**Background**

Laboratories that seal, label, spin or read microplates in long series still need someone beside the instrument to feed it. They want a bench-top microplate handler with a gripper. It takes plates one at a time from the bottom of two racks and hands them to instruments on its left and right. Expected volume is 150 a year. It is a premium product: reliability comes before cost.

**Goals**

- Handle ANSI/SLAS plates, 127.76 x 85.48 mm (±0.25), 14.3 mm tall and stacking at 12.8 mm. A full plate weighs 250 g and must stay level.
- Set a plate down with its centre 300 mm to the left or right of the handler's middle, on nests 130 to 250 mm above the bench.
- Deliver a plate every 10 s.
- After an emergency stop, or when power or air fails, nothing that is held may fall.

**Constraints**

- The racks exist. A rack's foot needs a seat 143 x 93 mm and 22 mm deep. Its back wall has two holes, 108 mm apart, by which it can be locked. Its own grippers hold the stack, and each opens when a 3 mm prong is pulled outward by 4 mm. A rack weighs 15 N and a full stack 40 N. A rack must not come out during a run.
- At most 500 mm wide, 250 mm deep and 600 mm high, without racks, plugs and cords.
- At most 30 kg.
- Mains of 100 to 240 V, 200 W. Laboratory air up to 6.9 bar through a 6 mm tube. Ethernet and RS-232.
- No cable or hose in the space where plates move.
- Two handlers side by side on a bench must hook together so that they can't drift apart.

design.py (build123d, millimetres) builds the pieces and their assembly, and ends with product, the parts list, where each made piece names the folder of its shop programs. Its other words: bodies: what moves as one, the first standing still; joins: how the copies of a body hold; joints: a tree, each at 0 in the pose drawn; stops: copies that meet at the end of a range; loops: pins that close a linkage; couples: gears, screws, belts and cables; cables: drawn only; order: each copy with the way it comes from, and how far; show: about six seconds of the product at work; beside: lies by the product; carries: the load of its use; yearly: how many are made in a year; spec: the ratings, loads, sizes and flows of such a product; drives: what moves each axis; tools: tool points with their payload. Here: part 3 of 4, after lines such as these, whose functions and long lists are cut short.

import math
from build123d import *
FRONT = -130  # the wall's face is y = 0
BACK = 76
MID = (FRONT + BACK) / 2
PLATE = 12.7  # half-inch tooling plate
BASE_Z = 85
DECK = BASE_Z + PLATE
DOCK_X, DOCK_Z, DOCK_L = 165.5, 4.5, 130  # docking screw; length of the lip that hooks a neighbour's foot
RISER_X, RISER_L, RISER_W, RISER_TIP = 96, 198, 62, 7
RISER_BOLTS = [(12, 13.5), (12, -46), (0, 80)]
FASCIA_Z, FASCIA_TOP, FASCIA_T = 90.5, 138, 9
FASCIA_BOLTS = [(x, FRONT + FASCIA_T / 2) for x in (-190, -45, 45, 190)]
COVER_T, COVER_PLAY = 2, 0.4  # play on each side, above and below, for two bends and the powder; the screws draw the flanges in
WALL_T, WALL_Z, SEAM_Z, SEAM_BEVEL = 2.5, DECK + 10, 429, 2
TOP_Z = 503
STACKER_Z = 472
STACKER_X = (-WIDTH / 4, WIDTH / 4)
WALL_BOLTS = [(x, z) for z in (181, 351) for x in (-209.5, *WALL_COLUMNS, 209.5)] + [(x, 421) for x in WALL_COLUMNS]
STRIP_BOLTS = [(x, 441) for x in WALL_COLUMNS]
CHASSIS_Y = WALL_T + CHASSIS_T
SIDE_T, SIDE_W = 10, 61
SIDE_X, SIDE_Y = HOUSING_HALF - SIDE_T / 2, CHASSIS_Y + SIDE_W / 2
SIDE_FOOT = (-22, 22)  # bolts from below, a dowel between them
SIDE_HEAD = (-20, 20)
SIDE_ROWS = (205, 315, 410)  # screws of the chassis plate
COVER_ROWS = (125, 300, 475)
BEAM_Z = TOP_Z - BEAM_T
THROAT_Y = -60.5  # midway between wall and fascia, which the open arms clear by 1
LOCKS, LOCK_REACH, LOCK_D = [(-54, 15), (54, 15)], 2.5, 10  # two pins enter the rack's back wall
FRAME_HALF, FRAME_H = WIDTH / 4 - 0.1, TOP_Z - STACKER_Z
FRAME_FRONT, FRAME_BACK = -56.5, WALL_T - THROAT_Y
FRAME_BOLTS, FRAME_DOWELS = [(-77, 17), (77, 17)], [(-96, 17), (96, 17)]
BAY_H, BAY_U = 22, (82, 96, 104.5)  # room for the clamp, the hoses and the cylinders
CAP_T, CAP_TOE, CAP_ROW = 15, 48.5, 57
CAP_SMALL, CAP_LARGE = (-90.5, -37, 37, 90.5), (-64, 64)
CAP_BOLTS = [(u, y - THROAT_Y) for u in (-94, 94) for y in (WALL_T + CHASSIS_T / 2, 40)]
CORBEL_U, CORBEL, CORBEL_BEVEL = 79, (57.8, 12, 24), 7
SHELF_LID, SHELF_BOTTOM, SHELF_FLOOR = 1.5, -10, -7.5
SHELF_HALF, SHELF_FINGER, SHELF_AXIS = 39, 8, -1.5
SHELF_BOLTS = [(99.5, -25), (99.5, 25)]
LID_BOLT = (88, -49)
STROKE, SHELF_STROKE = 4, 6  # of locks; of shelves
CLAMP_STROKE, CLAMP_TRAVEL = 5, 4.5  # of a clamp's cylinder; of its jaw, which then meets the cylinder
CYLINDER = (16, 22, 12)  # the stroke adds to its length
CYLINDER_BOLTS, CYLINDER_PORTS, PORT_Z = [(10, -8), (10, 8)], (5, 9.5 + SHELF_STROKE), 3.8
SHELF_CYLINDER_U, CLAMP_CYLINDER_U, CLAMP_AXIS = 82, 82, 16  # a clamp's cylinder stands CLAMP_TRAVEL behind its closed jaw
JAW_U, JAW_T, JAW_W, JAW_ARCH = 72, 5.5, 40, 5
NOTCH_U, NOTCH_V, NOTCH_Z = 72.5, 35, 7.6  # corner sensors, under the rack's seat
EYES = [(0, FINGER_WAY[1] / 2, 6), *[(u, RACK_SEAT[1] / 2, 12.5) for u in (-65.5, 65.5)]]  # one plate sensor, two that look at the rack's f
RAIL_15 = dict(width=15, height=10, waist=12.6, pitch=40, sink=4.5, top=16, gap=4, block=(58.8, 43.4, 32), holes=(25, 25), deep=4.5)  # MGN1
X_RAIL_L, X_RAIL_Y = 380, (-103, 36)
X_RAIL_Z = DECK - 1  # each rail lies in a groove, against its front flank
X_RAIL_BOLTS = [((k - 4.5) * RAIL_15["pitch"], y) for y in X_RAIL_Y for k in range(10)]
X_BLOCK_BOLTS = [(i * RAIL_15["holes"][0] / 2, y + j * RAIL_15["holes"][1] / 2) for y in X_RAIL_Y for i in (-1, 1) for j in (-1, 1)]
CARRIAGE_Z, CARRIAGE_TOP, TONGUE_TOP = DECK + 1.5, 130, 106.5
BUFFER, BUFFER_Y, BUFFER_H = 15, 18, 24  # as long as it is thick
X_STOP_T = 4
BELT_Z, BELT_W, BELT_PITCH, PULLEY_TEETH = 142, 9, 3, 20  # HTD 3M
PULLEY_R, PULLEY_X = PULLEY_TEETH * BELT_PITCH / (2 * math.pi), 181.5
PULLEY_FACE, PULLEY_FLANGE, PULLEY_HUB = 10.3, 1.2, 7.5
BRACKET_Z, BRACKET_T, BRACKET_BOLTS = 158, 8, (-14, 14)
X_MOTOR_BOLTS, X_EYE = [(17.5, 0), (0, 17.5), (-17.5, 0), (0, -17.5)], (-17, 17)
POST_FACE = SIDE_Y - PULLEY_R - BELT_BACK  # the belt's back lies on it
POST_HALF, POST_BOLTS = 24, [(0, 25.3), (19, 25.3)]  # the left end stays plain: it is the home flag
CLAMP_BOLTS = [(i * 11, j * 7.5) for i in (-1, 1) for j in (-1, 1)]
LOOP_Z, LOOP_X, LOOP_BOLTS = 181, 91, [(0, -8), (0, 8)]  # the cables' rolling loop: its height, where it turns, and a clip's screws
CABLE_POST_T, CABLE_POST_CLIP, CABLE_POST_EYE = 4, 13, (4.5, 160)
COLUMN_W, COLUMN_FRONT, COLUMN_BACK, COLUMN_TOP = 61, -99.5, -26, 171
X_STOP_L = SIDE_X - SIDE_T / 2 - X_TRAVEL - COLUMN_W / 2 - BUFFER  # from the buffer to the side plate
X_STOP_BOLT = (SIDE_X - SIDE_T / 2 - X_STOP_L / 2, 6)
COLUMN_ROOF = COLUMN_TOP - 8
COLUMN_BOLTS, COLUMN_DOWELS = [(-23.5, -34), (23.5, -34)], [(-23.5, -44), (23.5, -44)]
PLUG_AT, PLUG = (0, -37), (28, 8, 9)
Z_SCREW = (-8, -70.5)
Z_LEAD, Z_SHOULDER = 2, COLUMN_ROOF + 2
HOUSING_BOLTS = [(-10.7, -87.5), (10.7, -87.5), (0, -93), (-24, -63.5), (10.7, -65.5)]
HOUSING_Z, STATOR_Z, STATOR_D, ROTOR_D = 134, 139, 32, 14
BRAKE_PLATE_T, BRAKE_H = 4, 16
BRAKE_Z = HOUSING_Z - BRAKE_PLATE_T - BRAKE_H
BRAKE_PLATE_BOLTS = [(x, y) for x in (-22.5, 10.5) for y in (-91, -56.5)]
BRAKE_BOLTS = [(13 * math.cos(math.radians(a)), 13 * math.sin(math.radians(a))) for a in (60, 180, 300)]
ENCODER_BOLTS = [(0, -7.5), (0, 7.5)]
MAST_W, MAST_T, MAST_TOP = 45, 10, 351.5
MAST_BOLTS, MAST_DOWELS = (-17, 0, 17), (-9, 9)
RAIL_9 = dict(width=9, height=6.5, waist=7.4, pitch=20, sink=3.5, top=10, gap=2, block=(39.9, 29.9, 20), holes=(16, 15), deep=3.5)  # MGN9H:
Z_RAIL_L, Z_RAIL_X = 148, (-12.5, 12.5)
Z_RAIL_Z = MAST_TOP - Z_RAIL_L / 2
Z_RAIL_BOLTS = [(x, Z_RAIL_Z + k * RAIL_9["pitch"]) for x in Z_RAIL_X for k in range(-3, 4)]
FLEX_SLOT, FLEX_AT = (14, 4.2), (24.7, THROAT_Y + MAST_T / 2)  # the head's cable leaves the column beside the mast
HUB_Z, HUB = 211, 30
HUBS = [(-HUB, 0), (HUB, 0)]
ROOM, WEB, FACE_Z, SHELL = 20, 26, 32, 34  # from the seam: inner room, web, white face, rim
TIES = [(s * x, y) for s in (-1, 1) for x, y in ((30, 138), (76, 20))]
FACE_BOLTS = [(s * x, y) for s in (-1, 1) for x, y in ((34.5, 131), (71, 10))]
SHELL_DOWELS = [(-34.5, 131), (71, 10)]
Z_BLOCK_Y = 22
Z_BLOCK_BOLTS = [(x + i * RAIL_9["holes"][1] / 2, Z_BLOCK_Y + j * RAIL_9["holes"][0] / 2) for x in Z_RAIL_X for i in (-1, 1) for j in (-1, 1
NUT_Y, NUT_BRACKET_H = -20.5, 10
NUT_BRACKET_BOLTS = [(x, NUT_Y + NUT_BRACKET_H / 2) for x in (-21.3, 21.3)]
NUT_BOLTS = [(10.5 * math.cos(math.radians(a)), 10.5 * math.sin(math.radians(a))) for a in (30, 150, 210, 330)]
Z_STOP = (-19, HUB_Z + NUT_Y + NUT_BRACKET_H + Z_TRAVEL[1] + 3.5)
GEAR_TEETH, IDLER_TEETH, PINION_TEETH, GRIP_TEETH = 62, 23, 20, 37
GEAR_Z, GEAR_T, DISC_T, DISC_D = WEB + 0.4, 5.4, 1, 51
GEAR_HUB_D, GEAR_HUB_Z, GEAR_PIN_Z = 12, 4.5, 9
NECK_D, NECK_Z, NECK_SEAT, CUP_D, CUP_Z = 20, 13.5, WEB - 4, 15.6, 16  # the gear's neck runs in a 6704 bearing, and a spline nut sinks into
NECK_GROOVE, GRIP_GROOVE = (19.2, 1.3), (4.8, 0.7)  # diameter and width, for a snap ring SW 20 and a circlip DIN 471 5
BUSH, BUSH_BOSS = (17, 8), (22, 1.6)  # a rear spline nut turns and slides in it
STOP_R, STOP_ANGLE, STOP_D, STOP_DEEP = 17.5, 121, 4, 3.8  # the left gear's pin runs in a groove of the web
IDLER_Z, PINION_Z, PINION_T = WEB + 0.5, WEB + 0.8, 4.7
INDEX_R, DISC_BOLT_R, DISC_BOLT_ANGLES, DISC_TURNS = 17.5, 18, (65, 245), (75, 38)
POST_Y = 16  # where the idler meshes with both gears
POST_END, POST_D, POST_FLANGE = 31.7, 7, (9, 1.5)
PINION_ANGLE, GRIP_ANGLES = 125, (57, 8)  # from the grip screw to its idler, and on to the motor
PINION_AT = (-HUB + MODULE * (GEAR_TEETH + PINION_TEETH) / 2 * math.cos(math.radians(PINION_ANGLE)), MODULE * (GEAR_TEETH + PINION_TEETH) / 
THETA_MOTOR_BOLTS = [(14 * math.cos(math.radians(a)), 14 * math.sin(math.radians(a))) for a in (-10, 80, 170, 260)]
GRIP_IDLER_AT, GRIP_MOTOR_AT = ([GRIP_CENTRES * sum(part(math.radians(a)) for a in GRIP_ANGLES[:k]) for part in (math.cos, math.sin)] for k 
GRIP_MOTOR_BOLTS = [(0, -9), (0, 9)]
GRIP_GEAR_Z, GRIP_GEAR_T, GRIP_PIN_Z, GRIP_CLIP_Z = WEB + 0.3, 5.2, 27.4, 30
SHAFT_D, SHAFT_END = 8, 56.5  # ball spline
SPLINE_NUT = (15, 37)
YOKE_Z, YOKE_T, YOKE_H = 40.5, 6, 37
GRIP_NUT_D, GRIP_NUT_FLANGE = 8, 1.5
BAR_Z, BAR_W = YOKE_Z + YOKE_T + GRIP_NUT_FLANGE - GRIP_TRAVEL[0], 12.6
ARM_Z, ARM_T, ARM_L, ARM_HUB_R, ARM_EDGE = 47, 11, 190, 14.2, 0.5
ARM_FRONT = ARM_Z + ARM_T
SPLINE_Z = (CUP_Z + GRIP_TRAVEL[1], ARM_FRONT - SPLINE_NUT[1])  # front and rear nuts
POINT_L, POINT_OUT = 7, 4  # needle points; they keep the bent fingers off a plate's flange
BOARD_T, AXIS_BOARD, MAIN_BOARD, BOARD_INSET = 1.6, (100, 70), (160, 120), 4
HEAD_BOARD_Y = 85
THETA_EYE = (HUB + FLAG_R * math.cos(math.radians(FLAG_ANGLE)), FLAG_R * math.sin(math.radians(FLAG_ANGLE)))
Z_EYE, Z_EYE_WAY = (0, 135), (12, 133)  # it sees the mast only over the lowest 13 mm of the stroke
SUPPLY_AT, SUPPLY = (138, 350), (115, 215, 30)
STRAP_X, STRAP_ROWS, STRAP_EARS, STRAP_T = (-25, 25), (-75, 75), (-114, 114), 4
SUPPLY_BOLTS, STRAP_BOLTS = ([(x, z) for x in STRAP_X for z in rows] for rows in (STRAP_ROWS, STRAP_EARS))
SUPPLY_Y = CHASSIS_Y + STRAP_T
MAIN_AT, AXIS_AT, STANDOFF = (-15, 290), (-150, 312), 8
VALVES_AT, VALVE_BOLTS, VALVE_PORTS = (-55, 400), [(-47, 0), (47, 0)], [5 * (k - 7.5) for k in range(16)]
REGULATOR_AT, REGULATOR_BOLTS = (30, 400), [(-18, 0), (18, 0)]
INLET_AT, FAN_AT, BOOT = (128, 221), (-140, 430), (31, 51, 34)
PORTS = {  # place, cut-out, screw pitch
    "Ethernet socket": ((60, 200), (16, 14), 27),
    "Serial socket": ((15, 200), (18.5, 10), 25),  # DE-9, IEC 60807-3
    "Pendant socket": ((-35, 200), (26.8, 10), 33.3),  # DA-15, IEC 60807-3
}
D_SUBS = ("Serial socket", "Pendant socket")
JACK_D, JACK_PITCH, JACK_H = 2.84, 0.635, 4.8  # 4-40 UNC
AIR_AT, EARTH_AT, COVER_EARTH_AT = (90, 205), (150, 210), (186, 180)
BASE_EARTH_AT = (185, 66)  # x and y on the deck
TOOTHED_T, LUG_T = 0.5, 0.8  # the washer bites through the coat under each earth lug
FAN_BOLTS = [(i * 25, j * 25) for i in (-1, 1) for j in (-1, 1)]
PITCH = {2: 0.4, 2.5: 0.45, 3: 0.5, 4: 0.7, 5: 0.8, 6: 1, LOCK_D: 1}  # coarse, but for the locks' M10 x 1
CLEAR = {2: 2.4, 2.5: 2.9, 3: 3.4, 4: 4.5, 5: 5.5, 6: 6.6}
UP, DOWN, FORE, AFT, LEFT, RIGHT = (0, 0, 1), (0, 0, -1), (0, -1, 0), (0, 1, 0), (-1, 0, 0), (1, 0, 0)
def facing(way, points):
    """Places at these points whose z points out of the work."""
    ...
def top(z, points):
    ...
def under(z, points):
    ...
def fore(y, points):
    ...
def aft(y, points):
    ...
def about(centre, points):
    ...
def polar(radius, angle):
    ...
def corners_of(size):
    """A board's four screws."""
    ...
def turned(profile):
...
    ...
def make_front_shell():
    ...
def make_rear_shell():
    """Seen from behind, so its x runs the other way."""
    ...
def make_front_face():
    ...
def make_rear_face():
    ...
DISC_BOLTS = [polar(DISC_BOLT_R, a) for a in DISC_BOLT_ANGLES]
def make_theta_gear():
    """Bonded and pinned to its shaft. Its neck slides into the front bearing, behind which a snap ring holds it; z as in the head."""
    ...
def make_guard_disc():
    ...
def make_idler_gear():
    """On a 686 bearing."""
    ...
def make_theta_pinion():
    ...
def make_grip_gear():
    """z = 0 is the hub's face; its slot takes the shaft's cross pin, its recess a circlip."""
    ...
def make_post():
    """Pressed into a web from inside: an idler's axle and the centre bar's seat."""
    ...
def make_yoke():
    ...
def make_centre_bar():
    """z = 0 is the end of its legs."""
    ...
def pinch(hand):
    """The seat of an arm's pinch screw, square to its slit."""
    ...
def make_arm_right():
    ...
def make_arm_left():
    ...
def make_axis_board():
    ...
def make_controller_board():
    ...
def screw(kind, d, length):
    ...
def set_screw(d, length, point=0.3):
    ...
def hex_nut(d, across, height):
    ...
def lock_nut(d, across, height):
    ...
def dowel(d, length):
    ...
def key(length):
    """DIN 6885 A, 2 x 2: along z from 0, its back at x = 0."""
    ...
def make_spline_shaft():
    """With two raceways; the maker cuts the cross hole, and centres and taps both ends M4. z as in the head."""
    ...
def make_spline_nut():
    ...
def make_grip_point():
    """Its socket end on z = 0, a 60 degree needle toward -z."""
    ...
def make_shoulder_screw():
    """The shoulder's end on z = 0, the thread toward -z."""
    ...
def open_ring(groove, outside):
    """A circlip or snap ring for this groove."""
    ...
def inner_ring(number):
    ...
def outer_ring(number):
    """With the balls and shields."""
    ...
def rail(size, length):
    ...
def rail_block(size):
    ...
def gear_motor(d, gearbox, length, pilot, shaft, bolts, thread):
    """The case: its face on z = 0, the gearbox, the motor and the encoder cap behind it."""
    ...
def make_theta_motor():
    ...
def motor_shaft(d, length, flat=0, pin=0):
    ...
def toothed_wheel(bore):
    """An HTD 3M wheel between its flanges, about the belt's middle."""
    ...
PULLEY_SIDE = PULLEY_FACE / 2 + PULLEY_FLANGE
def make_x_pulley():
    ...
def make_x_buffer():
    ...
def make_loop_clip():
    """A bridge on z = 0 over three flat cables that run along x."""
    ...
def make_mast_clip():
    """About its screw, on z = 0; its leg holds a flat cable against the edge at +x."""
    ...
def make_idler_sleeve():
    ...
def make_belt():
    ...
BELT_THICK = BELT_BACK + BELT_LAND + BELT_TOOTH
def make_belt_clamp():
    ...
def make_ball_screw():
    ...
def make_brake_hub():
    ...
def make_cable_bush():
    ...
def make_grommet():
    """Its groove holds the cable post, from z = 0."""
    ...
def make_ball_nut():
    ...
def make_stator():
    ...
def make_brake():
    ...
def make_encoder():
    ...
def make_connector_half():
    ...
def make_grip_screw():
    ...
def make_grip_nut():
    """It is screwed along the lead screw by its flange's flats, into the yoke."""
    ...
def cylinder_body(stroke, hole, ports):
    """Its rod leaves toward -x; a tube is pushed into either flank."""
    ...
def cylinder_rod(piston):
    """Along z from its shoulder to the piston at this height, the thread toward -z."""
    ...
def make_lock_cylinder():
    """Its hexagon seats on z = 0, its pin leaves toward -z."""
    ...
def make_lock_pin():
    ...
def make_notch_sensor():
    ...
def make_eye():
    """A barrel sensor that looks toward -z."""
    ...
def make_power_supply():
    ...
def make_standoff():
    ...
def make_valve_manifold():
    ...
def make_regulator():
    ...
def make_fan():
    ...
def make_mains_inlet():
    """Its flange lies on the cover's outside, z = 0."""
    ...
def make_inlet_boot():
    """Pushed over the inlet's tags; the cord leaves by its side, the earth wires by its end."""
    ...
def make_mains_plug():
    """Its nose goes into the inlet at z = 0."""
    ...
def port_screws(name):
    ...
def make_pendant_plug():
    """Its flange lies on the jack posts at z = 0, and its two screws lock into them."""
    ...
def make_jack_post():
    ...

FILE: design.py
def panel_socket(name):
    """Its flange lies on the cover's inside, z = 0."""
    (_, (width, height), pitch), (nose, thread) = PORTS[name], (6, JACK_D) if name in D_SUBS else (COVER_T, 3)
    with BuildPart() as socket:
        layer(window(-pitch / 2 - 3.5, pitch / 2 + 3.5, -height / 2 - 1.5, height / 2 + 1.5, 2), -5, 0)
        layer(window(0.3 - width / 2, width / 2 - 0.3, 0.3 - height / 2, height / 2 - 0.3, 1), -18, nose)
        block(2 - width / 2, width / 2 - 2, 2 - height / 2, height / 2 - 2, nose - 7, nose, Mode.SUBTRACT)
        drill(top(0, port_screws(name)), thread, 5)
    return socket.part


def make_air_inlet():
    with BuildPart() as union:
        add(hex_nut(6, 17, 5))
        add(ring(6, 12, -20, 12))
    return union.part


def make_pendant():
    """A box on a foot plate; two sunk screws hold its lid."""
    with BuildPart() as pendant:
        layer(window(-34, 34, -34, 34, 8), 0, 53)
        chamfer(pendant.edges().group_by(Axis.Z)[-1], 2)
        pocket(window(-35, 35, -35, 35) - window(-33.5, 33.5, -33.5, 33.5, 7.5), 31.5, 32)  # the lid's seam
        layer(window(-45, 45, -45, 45, 14), 0, 8)
        drill(top(53, [(-26, 26), (26, -26)]), 7, 3)
        add(ring(0, 29, 53, 66))
    return pendant.part


def make_stop_button():
    return turned([(0, 66), (14, 66), (14, 74), (20, 76), (20, 81), (16, 84), (0, 85)])


# ================================================================ where every copy stands
def upright(y):
    """For a piece drawn in the wall's x and z, with its z = 0 at this y and its z toward the front."""
    return Pos(0, y, 0) * Rot(90, 0, 0)


def backward(y, at):
    """For a part at this x and z whose own z points to the back."""
    return Location(Plane((at[0], y, at[1]), x_dir=RIGHT, z_dir=AFT))


def on(bases, places):
    return [base * place for base in bases for place in places]


def meshed(turn, count, other, direction):
    """How a gear of other teeth stands to mesh with one of count teeth that is turned so, in this direction from it."""
    return (direction + 180 + count / other * (direction - turn) + 180 / other) % (360 / other)


FLIP = Rot(180, 0, 0)
HEAD = Pos(0, THROAT_Y, HUB_Z) * Rot(90, 0, 0)
REAR = HEAD * Rot(0, 180, 0)
STACKERS = [Pos(x, THROAT_Y, STACKER_Z) for x in STACKER_X]
FLANKS = on(STACKERS, [Rot(0, 0, 180), Rot(0, 0, 0)])  # from left to right
SIDES = [Location(Plane((s * (SIDE_X - SIDE_T / 2), SIDE_Y, DECK), x_dir=(0, s, 0), z_dir=(s, 0, 0))) for s in (-1, 1)]
BRACKETS = [Pos(-PULLEY_X, SIDE_Y, BRACKET_Z) * Rot(0, 0, 180), Pos(PULLEY_X, SIDE_Y, BRACKET_Z)]
PULLEYS = [Pos(s * PULLEY_X, SIDE_Y, BELT_Z) for s in (-1, 1)]
X_MOTOR = Pos(-PULLEY_X, SIDE_Y, BRACKET_Z + BRACKET_T) * FLIP
SPINDLE = Pos(*Z_SCREW, 0)
BELT_CLAMP = backward(POST_FACE + BELT_THICK, (0, BELT_Z))
CABLE_POST_Y = POST_FACE + BELT_THICK + 4 + CABLE_POST_T  # its back
LOOP_CLIPS = [backward(CHASSIS_Y, (0, LOOP_Z)), backward(CABLE_POST_Y, (CABLE_POST_CLIP, LOOP_Z))]
FLEX_CLIPS = [*[Pos(x, 0, z) * upright(THROAT_Y) for x, z in MAST_CLIPS], HEAD * Pos(*RIB_CLIP, 0) * Rot(0, 0, 180)]
POST_ANGLE = math.degrees(math.atan2(POST_Y, HUB))
LEFT_TURN = 0  # the raceways lie to the left and right of an upright arm
IDLER_TURN = meshed(LEFT_TURN, GEAR_TEETH, IDLER_TEETH, POST_ANGLE)
RIGHT_TURN = meshed(IDLER_TURN, IDLER_TEETH, GEAR_TEETH, -POST_ANGLE)
SHAFTS = [HEAD * Pos(x, 0, 0) * Rot(0, 0, turn) for x, turn in ((-HUB, LEFT_TURN), (HUB, RIGHT_TURN))]
DISCS = [HEAD * Pos(*at, GEAR_Z + GEAR_T) * Rot(0, 0, turn) for at, turn in zip(HUBS, DISC_TURNS)]
SHAFT_ENDS = SHAFTS + on(SHAFTS, [FLIP])  # front left, front right, rear left, rear right
PINION = HEAD * Pos(*PINION_AT, 0) * Rot(0, 0, meshed(LEFT_TURN, GEAR_TEETH, PINION_TEETH, PINION_ANGLE))
GRIP_MOTOR = REAR * Pos(-GRIP_MOTOR_AT[0], GRIP_MOTOR_AT[1], 0)
GRIP_IDLER = REAR * Pos(-GRIP_IDLER_AT[0], GRIP_IDLER_AT[1], 0)
GRIP_IDLER_TURN = meshed(0, GRIP_TEETH, IDLER_TEETH, 180 - GRIP_ANGLES[0])
GRIP_WHEELS = [REAR, GRIP_MOTOR * Rot(0, 0, meshed(GRIP_IDLER_TURN, IDLER_TEETH, GRIP_TEETH, 180 - GRIP_ANGLES[1]))]
IDLERS = [HEAD * Pos(0, POST_Y, IDLER_Z) * Rot(0, 0, IDLER_TURN), GRIP_IDLER * Pos(0, 0, IDLER_Z) * Rot(0, 0, GRIP_IDLER_TURN)]
ARMS = {hand: on([HEAD, REAR], [Pos(hand * HUB, 0, ARM_Z)]) for hand in (-1, 1)}  # front, rear
ARM_LIST = [(-1, ARMS[-1][0]), (1, ARMS[1][0]), (1, ARMS[1][1]), (-1, ARMS[-1][1])]  # as SHAFT_ENDS
ROD = Rot(0, 90, 0)
RISER_HOLES = [(s * (RISER_X + x), MID + y) for s in (-1, 1) for x, y in RISER_BOLTS]
Z_RAILS = [Location(Plane((x, THROAT_Y + MAST_T, 0), x_dir=UP, z_dir=AFT)) for x in Z_RAIL_X]
PENDANT_AT = (-60, 190)

PLACES = {
    "Base plate": [Pos(0, 0, BASE_Z)],
    "Foot left": [Pos(-RISER_X, MID, 0)],
    "Foot right": [Pos(RISER_X, MID, 0)],
    "Riser": [Pos(-RISER_X, MID, BASE_Z) * Rot(0, 180, 0), Pos(RISER_X, MID, PLATE)],
    "Fascia": [Pos(0, 0, FASCIA_Z) * upright(FRONT + FASCIA_T)],
    "Side plate": SIDES,
    "Side dowel": [Pos(s * SIDE_X, SIDE_Y, DECK - 9) for s in (-1, 1)],
    "Chassis plate": [upright(CHASSIS_Y)],
    "Top beam": [Pos(0, SIDE_Y, BEAM_Z)],
    "Wall panel": [upright(WALL_T)],
    "Upper strip": [upright(WALL_T)],
    "Rear cover": [Pos(0, 0, 0)],
    "Stacker frame": STACKERS,
    "Stacker cap": on(STACKERS, [Pos(0, 0, FRAME_H)]),
    "Corbel": [Pos(x, 0, z) * upright(0) for x, z in stacker_points([(-CORBEL_U, 0), (CORBEL_U, 0)])],
    "Shelf housing": FLANKS,
    "Shelf cover": on(STACKERS, [Pos(0, 0, -SHELF_LID / 2) * Rot(0, turn, 0) for turn in (180, 0)]),
    "Shelf": on(FLANKS, [Pos(0, 0, SHELF_FLOOR + 0.05)]),
    "Shelf cylinder": on(FLANKS, [Pos(SHELF_CYLINDER_U, 0, SHELF_AXIS)]),
    "Shelf rod": on(FLANKS, [Pos(SHELF_CYLINDER_U - 2, 0, SHELF_AXIS) * ROD]),
    "Clamp cylinder": on(FLANKS, [Pos(CLAMP_CYLINDER_U, 0, CLAMP_AXIS)]),
    "Clamp rod": on(FLANKS, [Pos(JAW_U + JAW_T, 0, CLAMP_AXIS) * ROD]),
    "Clamp jaw": FLANKS,
    "Lock cylinder": on(STACKERS, [backward(FRAME_BACK, at) for at in LOCKS]),
    "Lock pin": on(STACKERS, [backward(FRAME_BACK, at) for at in LOCKS]),
    "Frame dowel": on(STACKERS, aft(FRAME_BACK - 9, FRAME_DOWELS)),
    "Notch sensor": on(FLANKS, [Pos(NOTCH_U, v, NOTCH_Z) for v in (-NOTCH_V, NOTCH_V)]),
    "Stack sensor": on(STACKERS, [backward(v, (u, z)) for u, v, z in EYES]),
    "X rail": [Pos(0, y, X_RAIL_Z) for y in X_RAIL_Y],
    "X block": [Pos(0, y, X_RAIL_Z) for y in X_RAIL_Y],
    "X stop": [Pos(s * X_STOP_BOLT[0], X_STOP_BOLT[1], DECK) for s in (-1, 1)],
    "X buffer": [facing((-s, 0, 0), [(s * (X_STOP_BOLT[0] - X_STOP_L / 2), BUFFER_Y, DECK + BUFFER_H)])[0] for s in (-1, 1)],
    "Motor bracket": BRACKETS[:1],
    "Idler bracket": BRACKETS[1:],
    "X motor": [X_MOTOR],
    "X motor shaft": [X_MOTOR],
    "X pulley": PULLEYS[:1],
    "X pulley screw": on(PULLEYS[:1], facing(RIGHT, [(7.5, 0, PULLEY_SIDE + PULLEY_HUB / 2)])),
    "X idler": PULLEYS[1:],
    "X idler sleeve": PULLEYS[1:],
    "Idler washer": on(BRACKETS[1:], [Pos(0, 0, BRACKET_T)]),
    "Idler nut": on(BRACKETS[1:], [Pos(0, 0, BRACKET_T + 1)]),
    "X belt": [Pos(0, SIDE_Y, BELT_Z)],
    "Home sensor": [BRACKETS[0] * Pos(*X_EYE, 0), HEAD * Pos(*Z_EYE, WEB - 12)],
    "Theta sensor": [HEAD * Pos(*THETA_EYE, WEB) * FLIP],
    "Carriage": [Pos(0, 0, CARRIAGE_Z)],
    "Belt post": [Pos(0, 0, CARRIAGE_TOP)],
    "Belt clamp": [BELT_CLAMP],
    "Cable post": [upright(CABLE_POST_Y)],
    "Grommet": [upright(CABLE_POST_Y) * Pos(*CABLE_POST_EYE, 0)],
    "Carriage socket": [Pos(*PLUG_AT, CARRIAGE_TOP) * FLIP],
    "Column dowel": [Pos(x, y, CARRIAGE_TOP - 8) for x, y in COLUMN_DOWELS],
    "Column": [Pos(0, 0, CARRIAGE_TOP)],
    "Column plug": [Pos(*PLUG_AT, CARRIAGE_TOP)],
    "Cable bush": [Pos(*FLEX_AT, COLUMN_TOP)],
    "Z bumper": [Pos(0, COLUMN_BACK - 8, COLUMN_TOP) * FLIP],
    "Mast": [Pos(0, 0, COLUMN_TOP) * upright(THROAT_Y + MAST_T)],
    "Mast dowel": [Pos(x, MAST_Y, COLUMN_TOP - 5) for x in MAST_DOWELS],
    "Z rail": on(Z_RAILS, [Pos(Z_RAIL_Z, 0, 0)]),
    "Z block": on(Z_RAILS, [Pos(HUB_Z + Z_BLOCK_Y, 0, 0)]),
    "Z motor housing": [Pos(0, 0, HOUSING_Z)],
    "Z bearing outer": [SPINDLE * Pos(0, 0, Z_SHOULDER - z) for z in (10, 5)],
    "Z bearing inner": [SPINDLE * Pos(0, 0, Z_SHOULDER - z) for z in (10, 5)],
    "Ball screw": [SPINDLE * Pos(0, 0, Z_SHOULDER)],
    "Ball nut": [SPINDLE * Pos(0, 0, HUB_Z + NUT_Y)],
    "Ball nut screw": on([SPINDLE], under(HUB_Z + NUT_Y, NUT_BOLTS)),
    "Nut bracket": [SPINDLE * Pos(0, 0, HUB_Z + NUT_Y)],
    "Z stator": [SPINDLE * Pos(0, 0, STATOR_Z)],
    "Z rotor": [SPINDLE * Pos(0, 0, STATOR_Z)],
    "Rotor hub": [SPINDLE * Pos(0, 0, STATOR_Z)],
    "Rotor key": [SPINDLE * Pos(1.8, 0, Z_SHOULDER - 21)],
    "Rotor nut": [SPINDLE * Pos(0, 0, STATOR_Z - 3)],
    "Brake plate": [Pos(0, 0, HOUSING_Z - BRAKE_PLATE_T)],
    "Z brake": [SPINDLE * Pos(0, 0, BRAKE_Z)],
    "Z brake hub": [SPINDLE * Pos(0, 0, BRAKE_Z)],
    "Z encoder": [SPINDLE * Pos(0, 0, BRAKE_Z)],
    "Z encoder magnet": [SPINDLE * Pos(0, 0, BRAKE_Z)],
    "Front shell": [HEAD],
    "Rear shell": [REAR],
    "Shell dowel": [HEAD * Pos(x, y, -5) for x, y in SHELL_DOWELS],
    "Front face": [HEAD * Pos(0, 0, FACE_Z)],
    "Rear face": [REAR * Pos(0, 0, FACE_Z)],
    "Post": [*[HEAD * Pos(0, y, ROOM) for y in (POST_Y, -POST_Y)], GRIP_IDLER * Pos(0, 0, ROOM)],
    "Gear bearing outer": on(SHAFTS, [Pos(0, 0, NECK_SEAT)]),
    "Gear bearing inner": on(SHAFTS, [Pos(0, 0, NECK_SEAT)]),
    "Snap ring": on(SHAFTS, [Pos(0, 0, NECK_SEAT) * FLIP]),
    "Theta bush": on(SHAFT_ENDS[2:], [Pos(0, 0, ROOM)]),
    "Theta shaft": SHAFTS,
    "Gear pin": on(SHAFTS, aft(-5, [(0, GEAR_PIN_Z)])),
    "Stop pin": [HEAD * Pos(*about(HUBS[0], [polar(STOP_R, STOP_ANGLE)])[0], WEB - STOP_DEEP + 0.5)],
    "Theta gear": SHAFTS,
    "Guard disc": DISCS,
    "Idler gear": IDLERS,
    "Idler bearing outer": IDLERS,
    "Idler bearing inner": IDLERS,
    "Theta motor": [HEAD * Pos(*PINION_AT, ROOM)],
    "Theta motor shaft": [PINION * Pos(0, 0, ROOM)],
    "Theta pinion": [PINION * Pos(0, 0, PINION_Z)],
    "Pinion screw": on([PINION], facing(RIGHT, [(5.5, 0, PINION_Z - 2.5)])),
    "Grip screw": [HEAD],
    "Grip nut front": [HEAD * Pos(0, 0, YOKE_Z)],
    "Grip nut rear": [REAR * Pos(0, 0, YOKE_Z)],
    "Grip nut screw": on([HEAD, REAR], aft(GRIP_NUT_D / 2 - 0.015 + 5, [(0, YOKE_Z + YOKE_T / 2)])),
    "Grip rear bearing outer": [REAR * Pos(0, 0, ROOM)],
    "Grip rear bearing inner": [REAR * Pos(0, 0, ROOM)],
    "Grip front bearing outer": [HEAD * Pos(0, 0, BAR_Z)],
    "Grip front bearing inner": [HEAD * Pos(0, 0, BAR_Z)],
    "Grip motor": [GRIP_MOTOR * Pos(0, 0, ROOM)],
    "Grip motor shaft": [GRIP_WHEELS[1] * Pos(0, 0, ROOM)],
    "Grip gear": on(GRIP_WHEELS, [Pos(0, 0, GRIP_GEAR_Z)]),
    "Circlip": on(GRIP_WHEELS, [Pos(0, 0, GRIP_CLIP_Z)]),
    "Post washer": [GRIP_IDLER * Pos(0, 0, POST_END)],
    "Grip pin": on(GRIP_WHEELS, [Pos(-4, 0, GRIP_PIN_Z) * ROD]),
    "Yoke": on([HEAD, REAR], [Pos(0, 0, YOKE_Z)]),
    "Yoke bearing outer": on(SHAFT_ENDS, [Pos(0, 0, YOKE_Z)]),
    "Yoke bearing inner": on(SHAFT_ENDS, [Pos(0, 0, YOKE_Z)]),
    "Spline nut": [end * Pos(0, 0, SPLINE_Z[k // 2]) for k, end in enumerate(SHAFT_ENDS)],
    "Centre bar": [HEAD * Pos(0, 0, POST_END)],
    "Arm left": ARMS[-1],
    "Arm right": ARMS[1],
    "Grip point": [place * Pos(0, ARM_L, POINT_L - POINT_OUT) for _, place in ARM_LIST],
    "Axis board": [backward(CHASSIS_Y + STANDOFF, AXIS_AT), HEAD * Pos(0, HEAD_BOARD_Y, WEB + BOARD_T) * FLIP],
    "Controller board": [backward(CHASSIS_Y + STANDOFF, MAIN_AT)],
    "Standoff": aft(CHASSIS_Y, BOARD_POSTS),
    "Power supply": [backward(SUPPLY_Y, SUPPLY_AT)],
    "Supply strap": [Pos(SUPPLY_AT[0] + x, 0, SUPPLY_AT[1]) * upright(SUPPLY_Y) for x in STRAP_X],
    "Loop clip": LOOP_CLIPS,
    "Mast clip": FLEX_CLIPS,
    "Valve manifold": [backward(CHASSIS_Y, VALVES_AT)],
    "Regulator": [backward(CHASSIS_Y, REGULATOR_AT)],
    "Earth washer": aft(CHASSIS_Y, [EARTH_AT]) + fore(BACK - COVER_T, [COVER_EARTH_AT]) + top(DECK, [BASE_EARTH_AT]),
    "Earth lug": aft(CHASSIS_Y + TOOTHED_T, [EARTH_AT]) + fore(BACK - COVER_T - TOOTHED_T, [COVER_EARTH_AT]) + top(DECK + TOOTHED_T, [BASE_EARTH_AT]),
    "Earth nut": fore(BACK - COVER_T - TOOTHED_T - LUG_T, [COVER_EARTH_AT]),
    "Fan": [Pos(FAN_AT[0], 0, FAN_AT[1]) * upright(BACK - COVER_T)],
    "Mains inlet": [backward(BACK, INLET_AT)],
    "Inlet boot": [backward(BACK, INLET_AT)],
    "Inlet nut": fore(BACK - COVER_T, about(INLET_AT, [(-20, 0), (20, 0)])),
    "Mains plug": [backward(BACK + 3, (INLET_AT[0], INLET_AT[1] - 13.5))],
    **{name: [backward(BACK - COVER_T, at)] for name, (at, _, _) in PORTS.items()},
    "Jack post": aft(BACK, [point for name in D_SUBS for point in about(PORTS[name][0], port_screws(name))]),
    "Pendant plug": [backward(BACK + JACK_H, PORTS["Pendant socket"][0])],
    "Air inlet": [backward(BACK, AIR_AT)],
    "Air inlet nut": fore(BACK - COVER_T, [AIR_AT]),
    "Stop pendant": [Pos(*PENDANT_AT, 0)],
    "Stop button": [Pos(*PENDANT_AT, 0)],
}

SCREWS = {  # standard, thread, length, places; those on carriage, head and stackers are set with threadlocker
    "Riser screw": ("ISO10642", 6, 25, top(DECK, RISER_HOLES)),
    "Foot screw": ("ISO10642", 6, 25, under(0, RISER_HOLES)),
    "Docking screw": ("ISO4762", 4, 10, fore(FRONT + 7.5, [(-DOCK_X, DOCK_Z), (DOCK_X, DOCK_Z)])),
    "Fascia screw": ("ISO7380", 4, 12, under(BASE_Z, FASCIA_BOLTS)),
    "Side screw": ("ISO4762", 5, 16, under(BASE_Z + 5.7, [(s * SIDE_X, SIDE_Y + y) for s in (-1, 1) for y in SIDE_FOOT])),
    "Chassis screw": ("ISO10642", 4, 16, fore(WALL_T, [(s * SIDE_X, z) for s in (-1, 1) for z in SIDE_ROWS])),
    "Beam screw": ("ISO10642", 4, 16, top(TOP_Z, [(s * SIDE_X, SIDE_Y + y) for s in (-1, 1) for y in SIDE_HEAD])),
    "Wall screw": ("ISO7046", 3, 8, fore(0, WALL_BOLTS + STRIP_BOLTS)),
    "Cover screw": ("ISO7046", 3, 10, on(SIDES, top(SIDE_T + COVER_PLAY + COVER_T, [(0, z - DECK) for z in COVER_ROWS]))),
    "Frame screw": ("ISO4762", 6, 20, aft(CHASSIS_Y, stacker_points(FRAME_BOLTS))),
    "Corbel screw": ("ISO4762", 4, 16, aft(CHASSIS_Y, CORBEL_HOLES)),
    "Cap small screw": ("ISO4762", 3, 10, on(STACKERS, top(FRAME_H + 4, [(u, CAP_ROW) for u in CAP_SMALL]))),
    "Cap large screw": ("ISO4762", 5, 12, on(STACKERS, top(FRAME_H + 3.5, [(u, CAP_ROW) for u in CAP_LARGE]))),
    "Cap top screw": ("ISO7380", 4, 20, on(STACKERS, top(FRAME_H + CAP_T, CAP_BOLTS))),
    "Shelf housing screw": ("ISO4762", 3, 12, on(FLANKS, under(SHELF_BOTTOM + 4, SHELF_BOLTS))),
    "Shelf cover screw": ("ISO4762", 4, 8, on(STACKERS, under(-SHELF_LID, [(s * LID_BOLT[0], LID_BOLT[1]) for s in (-1, 1)]))),
    "Shelf cylinder screw": ("ISO7046", 3, 8, on(FLANKS, under(SHELF_BOTTOM, about((SHELF_CYLINDER_U, 0), CYLINDER_BOLTS)))),
    "Clamp cylinder screw": ("ISO4762", 2.5, 16, on(FLANKS, under(BAY_H - CYLINDER[2], about((CLAMP_CYLINDER_U, 0), CYLINDER_BOLTS)))),
    "Notch sensor screw": ("ISO7380", 2.5, 10, on(FLANKS, under(NOTCH_Z - 6, [(NOTCH_U + 3, v) for v in (-NOTCH_V, NOTCH_V)]))),
    "X rail screw": ("ISO4762", 3, 12, top(X_RAIL_Z + RAIL_15["height"] - RAIL_15["sink"], X_RAIL_BOLTS)),
    "X block screw": ("ISO4762", 3, 8, top(X_RAIL_Z + RAIL_15["top"] + 4, X_BLOCK_BOLTS)),
    "X stop screw": ("ISO7380", 3, 10, top(DECK + X_STOP_T, [(s * X_STOP_BOLT[0], X_STOP_BOLT[1]) for s in (-1, 1)])),
    "Bracket screw": ("ISO4762", 4, 12, on(SIDES, top(SIDE_T - 4.5, [(x, BRACKET_Z + BRACKET_T / 2 - DECK) for x in BRACKET_BOLTS]))),
    "X motor screw": ("ISO4762", 3, 14, on(BRACKETS[:1], under(0, X_MOTOR_BOLTS))),
    "Idler screw": ("ISO7380", 5, 40, on(PULLEYS[1:], under(-PULLEY_SIDE - 1, [(0, 0)]))),
    "Belt post screw": ("ISO4762", 4, 16, top(BELT_Z - 3, POST_BOLTS)),
    "Belt clamp screw": ("ISO4762", 3, 16, on([BELT_CLAMP], top(4 + CABLE_POST_T, CLAMP_BOLTS))),
    "Loop clip screw": ("ISO7380", 3, 10, on(LOOP_CLIPS, top(6, LOOP_BOLTS))),
    "Mast clip screw": ("ISO7380", 3, 6, on(FLEX_CLIPS, top(1.5, [(0, 0)]))),
    "Column screw": ("ISO4762", 6, 35, under(CARRIAGE_Z + 12.8, COLUMN_BOLTS)),
    "Mast screw": ("ISO4762", 4, 16, under(COLUMN_ROOF + 4.2, [(x, MAST_Y) for x in MAST_BOLTS])),

    "Z rail screw": ("ISO4762", 3, 10, aft(THROAT_Y + MAST_T + RAIL_9["height"] - RAIL_9["sink"], Z_RAIL_BOLTS)),
    "Z stop screw": ("ISO4762", 4, 8, fore(THROAT_Y, [Z_STOP])),
    "Housing screw": ("ISO4762", 3, 10, top(COLUMN_TOP - 4, HOUSING_BOLTS)),
    "Brake plate screw": ("ISO10642", 3, 10, under(HOUSING_Z - BRAKE_PLATE_T, BRAKE_PLATE_BOLTS)),
    "Brake screw": ("ISO4762", 2.5, 16, on([SPINDLE], under(BRAKE_Z + 3, BRAKE_BOLTS))),
    "Encoder screw": ("ISO4762", 2, 10, on([SPINDLE], under(BRAKE_Z - 7, ENCODER_BOLTS))),
    "Nut bracket screw": ("ISO4762", 3, 8, on([HEAD], top(WEB - 3, NUT_BRACKET_BOLTS))),
    "Z block screw": ("ISO4762", 3, 6, on([REAR], top(WEB - 3, Z_BLOCK_BOLTS))),
    "Shell screw": ("ISO4762", 3, 25, on([HEAD], top(SHELL / 2, TIES))),
    "Face screw": ("ISO7046", 2.5, 6, on([HEAD, REAR], top(SHELL, FACE_BOLTS))),
    "Theta motor screw": ("ISO4762", 3, 8, on([HEAD], top(WEB - 3, about(PINION_AT, THETA_MOTOR_BOLTS)))),
    "Grip motor screw": ("ISO4762", 2.5, 8, on([GRIP_MOTOR], top(WEB - 3, GRIP_MOTOR_BOLTS))),
    "Disc screw": ("ISO7380", 2.5, 4, on(DISCS, top(DISC_T, DISC_BOLTS))),
    "Post screw": ("ISO7380", 3, 6, on([GRIP_IDLER], top(POST_END + 0.5, [(0, 0)]))),
    "Bar screw": ("ISO4762", 3, 30, on([HEAD], top(ARM_FRONT - 3.2, [(0, -POST_Y), (0, POST_Y)]))),
    "Grip end screw": ("ISO7045", 2.5, 6, on([HEAD], top(BAR_Z + 4, [(0, 0)]))),
    "Pinch screw": ("ISO4762", 3, 12, [place * pinch(hand) for hand, place in ARM_LIST]),
    "Head board screw": ("ISO7045", 3, 6, on([HEAD], top(WEB + BOARD_T, about((0, HEAD_BOARD_Y), corners_of(AXIS_BOARD))))),
    "Board screw": ("ISO7045", 3, 6, aft(CHASSIS_Y + STANDOFF + BOARD_T, BOARD_POSTS)),
    "Supply screw": ("ISO10642", 4, 8, fore(CHASSIS_Y, about(SUPPLY_AT, SUPPLY_BOLTS))),
    "Strap screw": ("ISO4762", 4, 10, aft(SUPPLY_Y, about(SUPPLY_AT, STRAP_BOLTS))),
    "Air unit screw": ("ISO4762", 4, 12, aft(CHASSIS_Y + 6, about(VALVES_AT, VALVE_BOLTS) + about(REGULATOR_AT, REGULATOR_BOLTS))),
    "Earth screw": ("ISO4762", 4, 8, aft(CHASSIS_Y + TOOTHED_T + LUG_T, [EARTH_AT]) + top(DECK + TOOTHED_T + LUG_T, [BASE_EARTH_AT])),
    "Earth stud": ("ISO7380", 4, 10, aft(BACK, [COVER_EARTH_AT])),
    "Fan screw": ("ISO7380", 4, 10, aft(BACK, about(FAN_AT, FAN_BOLTS))),
    "Inlet screw": ("ISO7380", 3, 10, aft(BACK + 3, about(INLET_AT, [(-20, 0), (20, 0)]))),
    "Socket screw": ("ISO7380", 3, 6, aft(BACK, about(PORTS["Ethernet socket"][0], port_screws("Ethernet socket")))),
}
PLACES.update({name: row[3] for name, row in SCREWS.items()})


def placed(name, piece):
    return [place * piece for place in PLACES[name]]


def screwed(name):
    return placed(name, screw(*SCREWS[name][:3]))


if __name__ == "__main__":
    assembly = Compound(children=[
        *placed("Base plate", make_base_plate()),  # Base plate
        *placed("Foot left", make_foot_left()),  # Foot left
        *placed("Foot right", make_foot_right()),  # Foot right
        *placed("Riser", make_riser()),  # Riser
        *placed("Fascia", make_fascia()),  # Fascia
        *placed("Side plate", make_side_plate()),  # Side plate
        *placed("Side dowel", dowel(4, 16)),  # Side dowel
        *placed("Chassis plate", make_chassis_plate()),  # Chassis plate
        *placed("Top beam", make_top_beam()),  # Top beam
        *placed("Wall panel", make_wall_panel()),  # Wall panel
        *placed("Upper strip", make_upper_strip()),  # Upper strip
        *placed("Rear cover", make_rear_cover()),  # Rear cover
        *placed("Stacker frame", make_stacker_frame()),  # Stacker frame
        *placed("Stacker cap", make_stacker_cap()),  # Stacker cap
        *placed("Corbel", make_corbel()),  # Corbel
        *placed("Shelf housing", make_shelf_housing()),  # Shelf housing
        *placed("Shelf cover", make_shelf_cover()),  # Shelf cover
        *placed("Shelf", make_shelf()),  # Shelf
        *placed("Shelf cylinder", cylinder_body(SHELF_STROKE, 3, CYLINDER_PORTS)),  # Shelf cylinder
        *placed("Shelf rod", cylinder_rod(5 + SHELF_STROKE)),  # Shelf rod
        *placed("Clamp cylinder", cylinder_body(CLAMP_STROKE, CLEAR[2.5], CYLINDER_PORTS[:1])),  # Clamp cylinder
        *placed("Clamp rod", cylinder_rod(3 + CLAMP_TRAVEL)),  # Clamp rod
        *placed("Clamp jaw", make_clamp_jaw()),  # Clamp jaw
        *placed("Lock cylinder", make_lock_cylinder()),  # Lock cylinder
        *placed("Lock pin", make_lock_pin()),  # Lock pin
        *placed("Frame dowel", dowel(4, 16)),  # Frame dowel
        *placed("Notch sensor", make_notch_sensor()),  # Notch sensor
        *placed("Stack sensor", make_eye()),  # Stack sensor
        *placed("X rail", rail(RAIL_15, X_RAIL_L)),  # X rail
        *placed("X block", rail_block(RAIL_15)),  # X block
        *placed("X stop", make_x_stop()),  # X stop
        *placed("X buffer", make_x_buffer()),  # X buffer
        *placed("Motor bracket", make_motor_bracket()),  # Motor bracket
        *placed("Idler bracket", make_idler_bracket()),  # Idler bracket
        *placed("X motor", gear_motor(42, 36, 100, 25, 8, X_MOTOR_BOLTS, 3)),  # X motor
        *placed("X motor shaft", motor_shaft(7.98, 29, flat=20)),  # X motor shaft
        *placed("X pulley", make_x_pulley()),  # X pulley
        *placed("X pulley screw", set_screw(4, 4)),  # X pulley screw
        *placed("X idler", toothed_wheel(10)),  # X idler
        *placed("X idler sleeve", make_idler_sleeve()),  # X idler sleeve
        *placed("Idler washer", ring(5.3, 10, 0, 1)),  # Idler washer
        *placed("Idler nut", lock_nut(5, 8, 4.7)),  # Idler nut
        *placed("X belt", make_belt()),  # X belt
        *placed("Home sensor", make_eye()),  # Home sensor
        *placed("Theta sensor", ring(0, 3.96, 0, 12)),  # Theta sensor
        *placed("Carriage", make_carriage()),  # Carriage
        *placed("Belt post", make_belt_post()),  # Belt post
        *placed("Belt clamp", make_belt_clamp()),  # Belt clamp
        *placed("Cable post", make_cable_post()),  # Cable post
        *placed("Grommet", make_grommet()),  # Grommet
        *placed("Carriage socket", make_connector_half()),  # Carriage socket
        *placed("Column dowel", dowel(4, 16)),  # Column dowel
        *placed("Column", make_column()),  # Column
        *placed("Column plug", make_connector_half()),  # Column plug
        *placed("Cable bush", make_cable_bush()),  # Cable bush
        *placed("Z bumper", ring(0, 10, -3, 0)),  # Z bumper
        *placed("Mast", make_mast()),  # Mast
        *placed("Mast dowel", dowel(3, 12)),  # Mast dowel
        *placed("Z rail", rail(RAIL_9, Z_RAIL_L)),  # Z rail
        *placed("Z block", rail_block(RAIL_9)),  # Z block
        *placed("Z motor housing", make_z_motor_housing()),  # Z motor housing
        *placed("Z bearing outer", outer_ring("696")),  # Z bearing outer
        *placed("Z bearing inner", inner_ring("696")),  # Z bearing inner
        *placed("Ball screw", make_ball_screw()),  # Ball screw
        *placed("Ball nut", make_ball_nut()),  # Ball nut
        *placed("Ball nut screw", make_shoulder_screw()),  # Ball nut screw
        *placed("Nut bracket", make_nut_bracket()),  # Nut bracket
        *placed("Z stator", make_stator()),  # Z stator
        *placed("Z rotor", ring(ROTOR_D, 19, 0, 10)),  # Z rotor
        *placed("Rotor hub", make_rotor_hub()),  # Rotor hub
        *placed("Rotor key", key(8)),  # Rotor key
        *placed("Rotor nut", hex_nut(6, 10, 3)),  # Rotor nut
        *placed("Brake plate", make_brake_plate()),  # Brake plate
        *placed("Z brake", make_brake()),  # Z brake
        *placed("Z brake hub", make_brake_hub()),  # Z brake hub
        *placed("Z encoder", make_encoder()),  # Z encoder
        *placed("Z encoder magnet", ring(4.03, 6.5, -4.4, -0.4)),  # Z encoder magnet
        *placed("Front shell", make_front_shell()),  # Front shell
        *placed("Rear shell", make_rear_shell()),  # Rear shell
        *placed("Shell dowel", dowel(3, 10)),  # Shell dowel
        *placed("Front face", make_front_face()),  # Front face
        *placed("Rear face", make_rear_face()),  # Rear face
        *placed("Post", make_post()),  # Post
        *placed("Gear bearing outer", outer_ring("6704")),  # Gear bearing outer
        *placed("Gear bearing inner", inner_ring("6704")),  # Gear bearing inner
        *placed("Snap ring", open_ring(NECK_GROOVE, 22.7)),  # Snap ring
        *placed("Theta bush", ring(SPLINE_NUT[0] + 0.02, BUSH[0], 0, BUSH[1])),  # Theta bush
        *placed("Theta shaft", make_spline_shaft()),  # Theta shaft
        *placed("Gear pin", dowel(3, 10)),  # Gear pin
        *placed("Stop pin", dowel(STOP_D, 8)),  # Stop pin
        *placed("Theta gear", make_theta_gear()),  # Theta gear
        *placed("Guard disc", make_guard_disc()),  # Guard disc
        *placed("Idler gear", make_idler_gear()),  # Idler gear
        *placed("Idler bearing outer", outer_ring("686")),  # Idler bearing outer
        *placed("Idler bearing inner", inner_ring("686")),  # Idler bearing inner
        *placed("Theta motor", make_theta_motor()),  # Theta motor
        *placed("Theta motor shaft", motor_shaft(5.99, 11.5, flat=9.5)),  # Theta motor shaft
        *placed("Theta pinion", make_theta_pinion()),  # Theta pinion
        *placed("Pinion screw", set_screw(3, 3)),  # Pinion screw
        *placed("Grip screw", make_grip_screw()),  # Grip screw
        *placed("Grip nut front", make_grip_nut()),  # Grip nut front
        *placed("Grip nut rear", make_grip_nut()),  # Grip nut rear
        *placed("Grip nut screw", set_screw(3, 5)),  # Grip nut screw
        *placed("Grip rear bearing outer", outer_ring("685")),  # Grip rear bearing outer
        *placed("Grip rear bearing inner", inner_ring("685")),  # Grip rear bearing inner
        *placed("Grip front bearing outer", outer_ring("684")),  # Grip front bearing outer
        *placed("Grip front bearing inner", inner_ring("684")),  # Grip front bearing inner
        *placed("Grip motor", gear_motor(22, 14, 36, 11, 5, GRIP_MOTOR_BOLTS, 2.5)),  # Grip motor
        *placed("Grip motor shaft", motor_shaft(4.97, 11.4, pin=GRIP_PIN_Z - ROOM)),  # Grip motor shaft
        *placed("Grip gear", make_grip_gear()),  # Grip gear
        *placed("Grip pin", dowel(2, 8)),  # Grip pin
        *placed("Circlip", open_ring(GRIP_GROOVE, 7)),  # Circlip
        *placed("Post washer", ring(3.2, 7, 0, 0.5)),  # Post washer
        *placed("Yoke", make_yoke()),  # Yoke
        *placed("Yoke bearing outer", outer_ring("6802")),  # Yoke bearing outer
        *placed("Yoke bearing inner", inner_ring("6802")),  # Yoke bearing inner
        *placed("Spline nut", make_spline_nut()),  # Spline nut
        *placed("Centre bar", make_centre_bar()),  # Centre bar
        *placed("Arm left", make_arm_left()),  # Arm left
        *placed("Arm right", make_arm_right()),  # Arm right
        *placed("Grip point", make_grip_point()),  # Grip point
        *placed("Axis board", make_axis_board()),  # Axis board
        *placed("Controller board", make_controller_board()),  # Controller board
        *placed("Standoff", make_standoff()),  # Standoff
        *placed("Power supply", make_power_supply()),  # Power supply
        *placed("Supply strap", make_supply_strap()),  # Supply strap
        *placed("Loop clip", make_loop_clip()),  # Loop clip
        *placed("Mast clip", make_mast_clip()),  # Mast clip
        *placed("Valve manifold", make_valve_manifold()),  # Valve manifold
        *placed("Regulator", make_regulator()),  # Regulator
        *placed("Earth washer", ring(4.3, 8, 0, TOOTHED_T)),  # Earth washer
        *placed("Earth lug", ring(4.3, 9, 0, LUG_T)),  # Earth lug
        *placed("Earth nut", hex_nut(4, 7, 3.2)),  # Earth nut
        *placed("Fan", make_fan()),  # Fan
        *placed("Mains inlet", make_mains_inlet()),  # Mains inlet
        *placed("Inlet boot", make_inlet_boot()),  # Inlet boot
        *placed("Inlet nut", hex_nut(3, 5.5, 2.4)),  # Inlet nut
        *placed("Mains plug", make_mains_plug()),  # Mains plug
        *placed("Jack post", make_jack_post()),  # Jack post
        *placed("Pendant plug", make_pendant_plug()),  # Pendant plug
        *placed("Air inlet", make_air_inlet()),  # Air inlet
        *placed("Air inlet nut", hex_nut(12, 17, 4)),  # Air inlet nut
        *placed("Stop pendant", make_pendant()),  # Stop pendant
        *placed("Stop button", make_stop_button()),  # Stop button
        *placed("Ethernet socket", panel_socket("Ethernet socket")),  # Ethernet socket
        *placed("Serial socket", panel_socket("Serial socket")),  # Serial socket
        *placed("Pendant socket", panel_socket("Pendant socket")),  # Pendant socket
        *screwed("Riser screw"),  # Riser screw
        *screwed("Foot screw"),  # Foot screw
        *screwed("Docking screw"),  # Docking screw
        *screwed("Fascia screw"),  # Fascia screw
        *screwed("Side screw"),  # Side screw
        *screwed("Chassis screw"),  # Chassis screw
        *screwed("Beam screw"),  # Beam screw
        *screwed("Wall screw"),  # Wall screw
        *screwed("Cover screw"),  # Cover screw
        *screwed("Frame screw"),  # Frame screw
        *screwed("Corbel screw"),  # Corbel screw
        *screwed("Cap small screw"),  # Cap small screw
        *screwed("Cap large screw"),  # Cap large screw
        *screwed("Cap top screw"),  # Cap top screw
        *screwed("Shelf housing screw"),  # Shelf housing screw
        *screwed("Shelf cover screw"),  # Shelf cover screw
        *screwed("Shelf cylinder screw"),  # Shelf cylinder screw
        *screwed("Clamp cylinder screw"),  # Clamp cylinder screw
        *screwed("Notch sensor screw"),  # Notch sensor screw
        *screwed("X rail screw"),  # X rail screw
        *screwed("X block screw"),  # X block screw
        *screwed("X stop screw"),  # X stop screw
        *screwed("Bracket screw"),  # Bracket screw
        *screwed("X motor screw"),  # X motor screw
        *screwed("Idler screw"),  # Idler screw
        *screwed("Belt post screw"),  # Belt post screw
        *screwed("Belt clamp screw"),  # Belt clamp screw
        *screwed("Loop clip screw"),  # Loop clip screw
        *screwed("Mast clip screw"),  # Mast clip screw
        *screwed("Column screw"),  # Column screw
        *screwed("Mast screw"),  # Mast screw
        *screwed("Z rail screw"),  # Z rail screw
        *screwed("Z stop screw"),  # Z stop screw
        *screwed("Housing screw"),  # Housing screw
        *screwed("Brake plate screw"),  # Brake plate screw
        *screwed("Brake screw"),  # Brake screw
        *screwed("Encoder screw"),  # Encoder screw
        *screwed("Nut bracket screw"),  # Nut bracket screw
        *screwed("Z block screw"),  # Z block screw
        *screwed("Shell screw"),  # Shell screw
        *screwed("Face screw"),  # Face screw
        *screwed("Theta motor screw"),  # Theta motor screw
        *screwed("Grip motor screw"),  # Grip motor screw
        *screwed("Disc screw"),  # Disc screw
        *screwed("Post screw"),  # Post screw
        *screwed("Bar screw"),  # Bar screw
        *screwed("Grip end screw"),  # Grip end screw
        *screwed("Pinch screw"),  # Pinch screw
        *screwed("Head board screw"),  # Head board screw
        *screwed("Board screw"),  # Board screw
        *screwed("Supply screw"),  # Supply screw
        *screwed("Strap screw"),  # Strap screw
        *screwed("Air unit screw"),  # Air unit screw
        *screwed("Earth screw"),  # Earth screw
        *screwed("Earth stud"),  # Earth stud
        *screwed("Fan screw"),  # Fan screw
        *screwed("Inlet screw"),  # Inlet screw
        *screwed("Socket screw"),  # Socket screw
    ])


# ================================================================ the product
def copies(*names):
    """Every copy of a name; ("Name", 1, 3) gives only those."""
    rows = [(name, *range(1, len(PLACES[name]) + 1)) if isinstance(name, str) else name for name in names]
    return [f"{row[0]}-{k}" for row in rows for k in row[1:]]


def pairs(first, second, how, at=None):
    """Joins each copy of first to the copy of second that at numbers, or else shares them out evenly among those of second, in order."""
    count = len(PLACES[first])
    return [[f"{first}-{k + 1}", f"{second}-{(at or [k * len(PLACES[second]) // count + 1] * count)[k]}", how] for k in range(count)]


def female(d, places, depth, pitch=None):
    return [{"male": False, "d": d, "pitch": pitch or PITCH[d], "from": list(p.position), "to": list((p * Pos(0, 0, -depth)).position)} for p in places]


def male(d, z0, z1, pitch=None):
    return [{"male": True, "d": d, "pitch": pitch or PITCH[d], "from": [0, 0, z0], "to": [0, 0, z1]}]


def made(material, finish, *names):
    return {name: {"folder": name.lower().replace(" ", "_"), "material": material, "finish": finish} for name in names}


def bought(name, material, finish, grams, **more):
    return {"bought": name, "material": material, "finish": finish, "grams": grams, **more}


def fastener(kind, d, length):
    if kind == "ISO7046":
        return bought(f"countersunk cross-head screw ISO 7046 M{d} x {length}", "stainless steel 304", "stainless steel", round(d * d * length / 150, 1), threads=male(d, -0.6 * d, -length))
    return {"bought": f"{kind} M{d}x{length}", "finish": "stainless steel"}


ALLOY, SHEET, STAINLESS = "aluminium 6061-T6", "aluminium 5052-H32", "stainless steel 303"
GREY, WHITE, STEEL, BLACK = "#8f9092 anodised aluminium", "#eceeed paint", "steel", "black plastic"
X_GUIDE = f"profile rail and carriage miniature 15, long, {X_RAIL_L} long, 6.37 kN"
Z_GUIDE = f"profile rail and carriage miniature 9, long, {Z_RAIL_L} long, 2.55 kN"
X_SERVO = "brushless servo motor 42 mm, 24 V 50 W 2.3 A, 0.14 N m, with absolute encoder and 5:1 planetary gearbox"
Z_SERVO = "frameless brushless motor 32 x 10, 24 V 35 W 2 A, 0.07 N m"
THETA_SERVO = "brushless servo motor 36 mm, 24 V 25 W 1.5 A, 0.065 N m, with absolute encoder, spring-applied brake 0.06 N m 3 W and low-backlash 14:1 planetary gearbox"
GRIP_SERVO = "brushless servo motor 22 mm, 24 V 4 W 0.3 A, 0.005 N m, with absolute encoder and 29:1 planetary gearbox"
BALL_SCREW = "ball screw 8 x 2, 150 long, with flanged nut and machined end"
LEAD_SCREW = "lead screw 5 x 1, right and left hand, with two bronze nuts"
SPLINE = f"ball spline 8, {2 * SHAFT_END} long, preloaded, with two long nuts {SPLINE_NUT[0]} x {SPLINE_NUT[1]}, 17.8 N m static moment each"  # the grip gives 3.8, and 5.2 at its peak
SHELF_AIR = f"compact air cylinder 10 x {SHELF_STROKE}, double acting, 7 bar, NBR seals"
CLAMP_AIR = "compact air cylinder 10 x 5, single acting, spring extend 6 N, 7 bar, NBR seals"
LOCK_AIR = "pin air cylinder 6 x 4, body M10 x 1, single acting, spring extend 3 N, 7 bar, NBR seals"
BRAKE = "spring-applied brake 32 mm, 24 V 3 W, 0.14 N m"
ENCODER = "absolute magnetic encoder 21 mm, SSI, 3.3 V, 14 bits"
IDLER = "idler pulley HTD 3M, 20 teeth, with needle bearing and sleeve"
PENDANT = "emergency stop pendant, twist release, two positive-opening contacts, 24 V 3 A"
PLUGS = "blind-mate connector, 18 poles, 5 A"
BEARING_OF = {"Z bearing": "696", "Idler bearing": "686", "Grip rear bearing": "685", "Grip front bearing": "684", "Yoke bearing": "6802"}

PIECES = {
    **made(ALLOY, GREY, "Base plate", "Foot left", "Foot right", "Riser", "Stacker frame", "Carriage", "Column", "Front shell", "Rear shell", "Yoke", "Centre bar"),
    **made(ALLOY, "aluminium", "Stacker cap", "Corbel", "Side plate", "Chassis plate", "Top beam", "Shelf", "Clamp jaw", "Motor bracket", "Idler bracket", "Belt post"),
    **made(ALLOY, "aluminium", "Mast", "Z motor housing", "Brake plate", "Nut bracket", "Supply strap", "Cable post"),
    **made(ALLOY, "#1c1c1e anodised aluminium", "X stop"),
    **made(ALLOY, WHITE, "Fascia"),
    **made(SHEET, WHITE, "Wall panel", "Upper strip", "Rear cover", "Front face", "Rear face"),
    **made(SHEET, "#4a4b4d anodised aluminium", "Guard disc"),
    **made("aluminium 7075-T6", GREY, "Arm left", "Arm right"),
    **made("acetal (POM)", BLACK, "Shelf housing"),
    **made("stainless steel 304", "stainless steel", "Shelf cover"),
    **made("alloy steel 42CrMo4", "blackened steel", "Theta gear", "Theta pinion"),  # from quenched and tempered bar; all teeth are greased
    **made(STAINLESS, "stainless steel", "Rotor hub", "Post"),
    **made("phosphor bronze", "bronze", "Idler gear"),
    **made("brass C360", "brass", "Grip gear"),
    **made("FR4", "green plastic", "Axis board", "Controller board"),
    **{name: fastener(*row[:3]) for name, row in SCREWS.items()},
    "Shell screw": {**fastener(*SCREWS["Shell screw"][:3]), "finish": "blackened steel"},
    **{f"{name} {part}": {"bought": f"BEARING {number}"} for name, number in BEARING_OF.items() for part in ("outer", "inner")},
    **{f"Gear bearing {part}": bought("thin ball bearing 6704-ZZ, 20 x 27 x 4, 0.73 kN static", "bearing steel 100Cr6", STEEL, grams) for part, grams in (("outer", 4), ("inner", 2))},
    "Side dowel": {"bought": "ISO2338 4x16"},
    "Column dowel": {"bought": "ISO2338 4x16"},
    "Frame dowel": {"bought": "ISO2338 4x16"},
    "Gear pin": {"bought": "ISO2338 3x10"},
    "Stop pin": {"bought": "ISO2338 4x8"},
    "Mast dowel": {"bought": "ISO2338 3x12"},
    "Shell dowel": {"bought": "ISO2338 3x10"},
    "Grip pin": {"bought": "ISO2338 2x8"},
    "X pulley screw": {"bought": "ISO4026 M4x4"},
    "Pinion screw": {"bought": "ISO4026 M3x3"},
    "Grip nut screw": {"bought": "ISO4026 M3x5"},
    "Idler washer": {"bought": "ISO7089 M5"},
    "Post washer": {"bought": "ISO7089 M3"},
    "Idler nut": {"bought": "ISO7040 M5"},
    "Earth nut": {"bought": "ISO4032 M4"},
    "Inlet nut": {"bought": "ISO4032 M3"},
    "Rotor nut": {"bought": "ISO4035 M6x0.75"},
    "Z bumper": {"bought": "FOOT 10x3"},
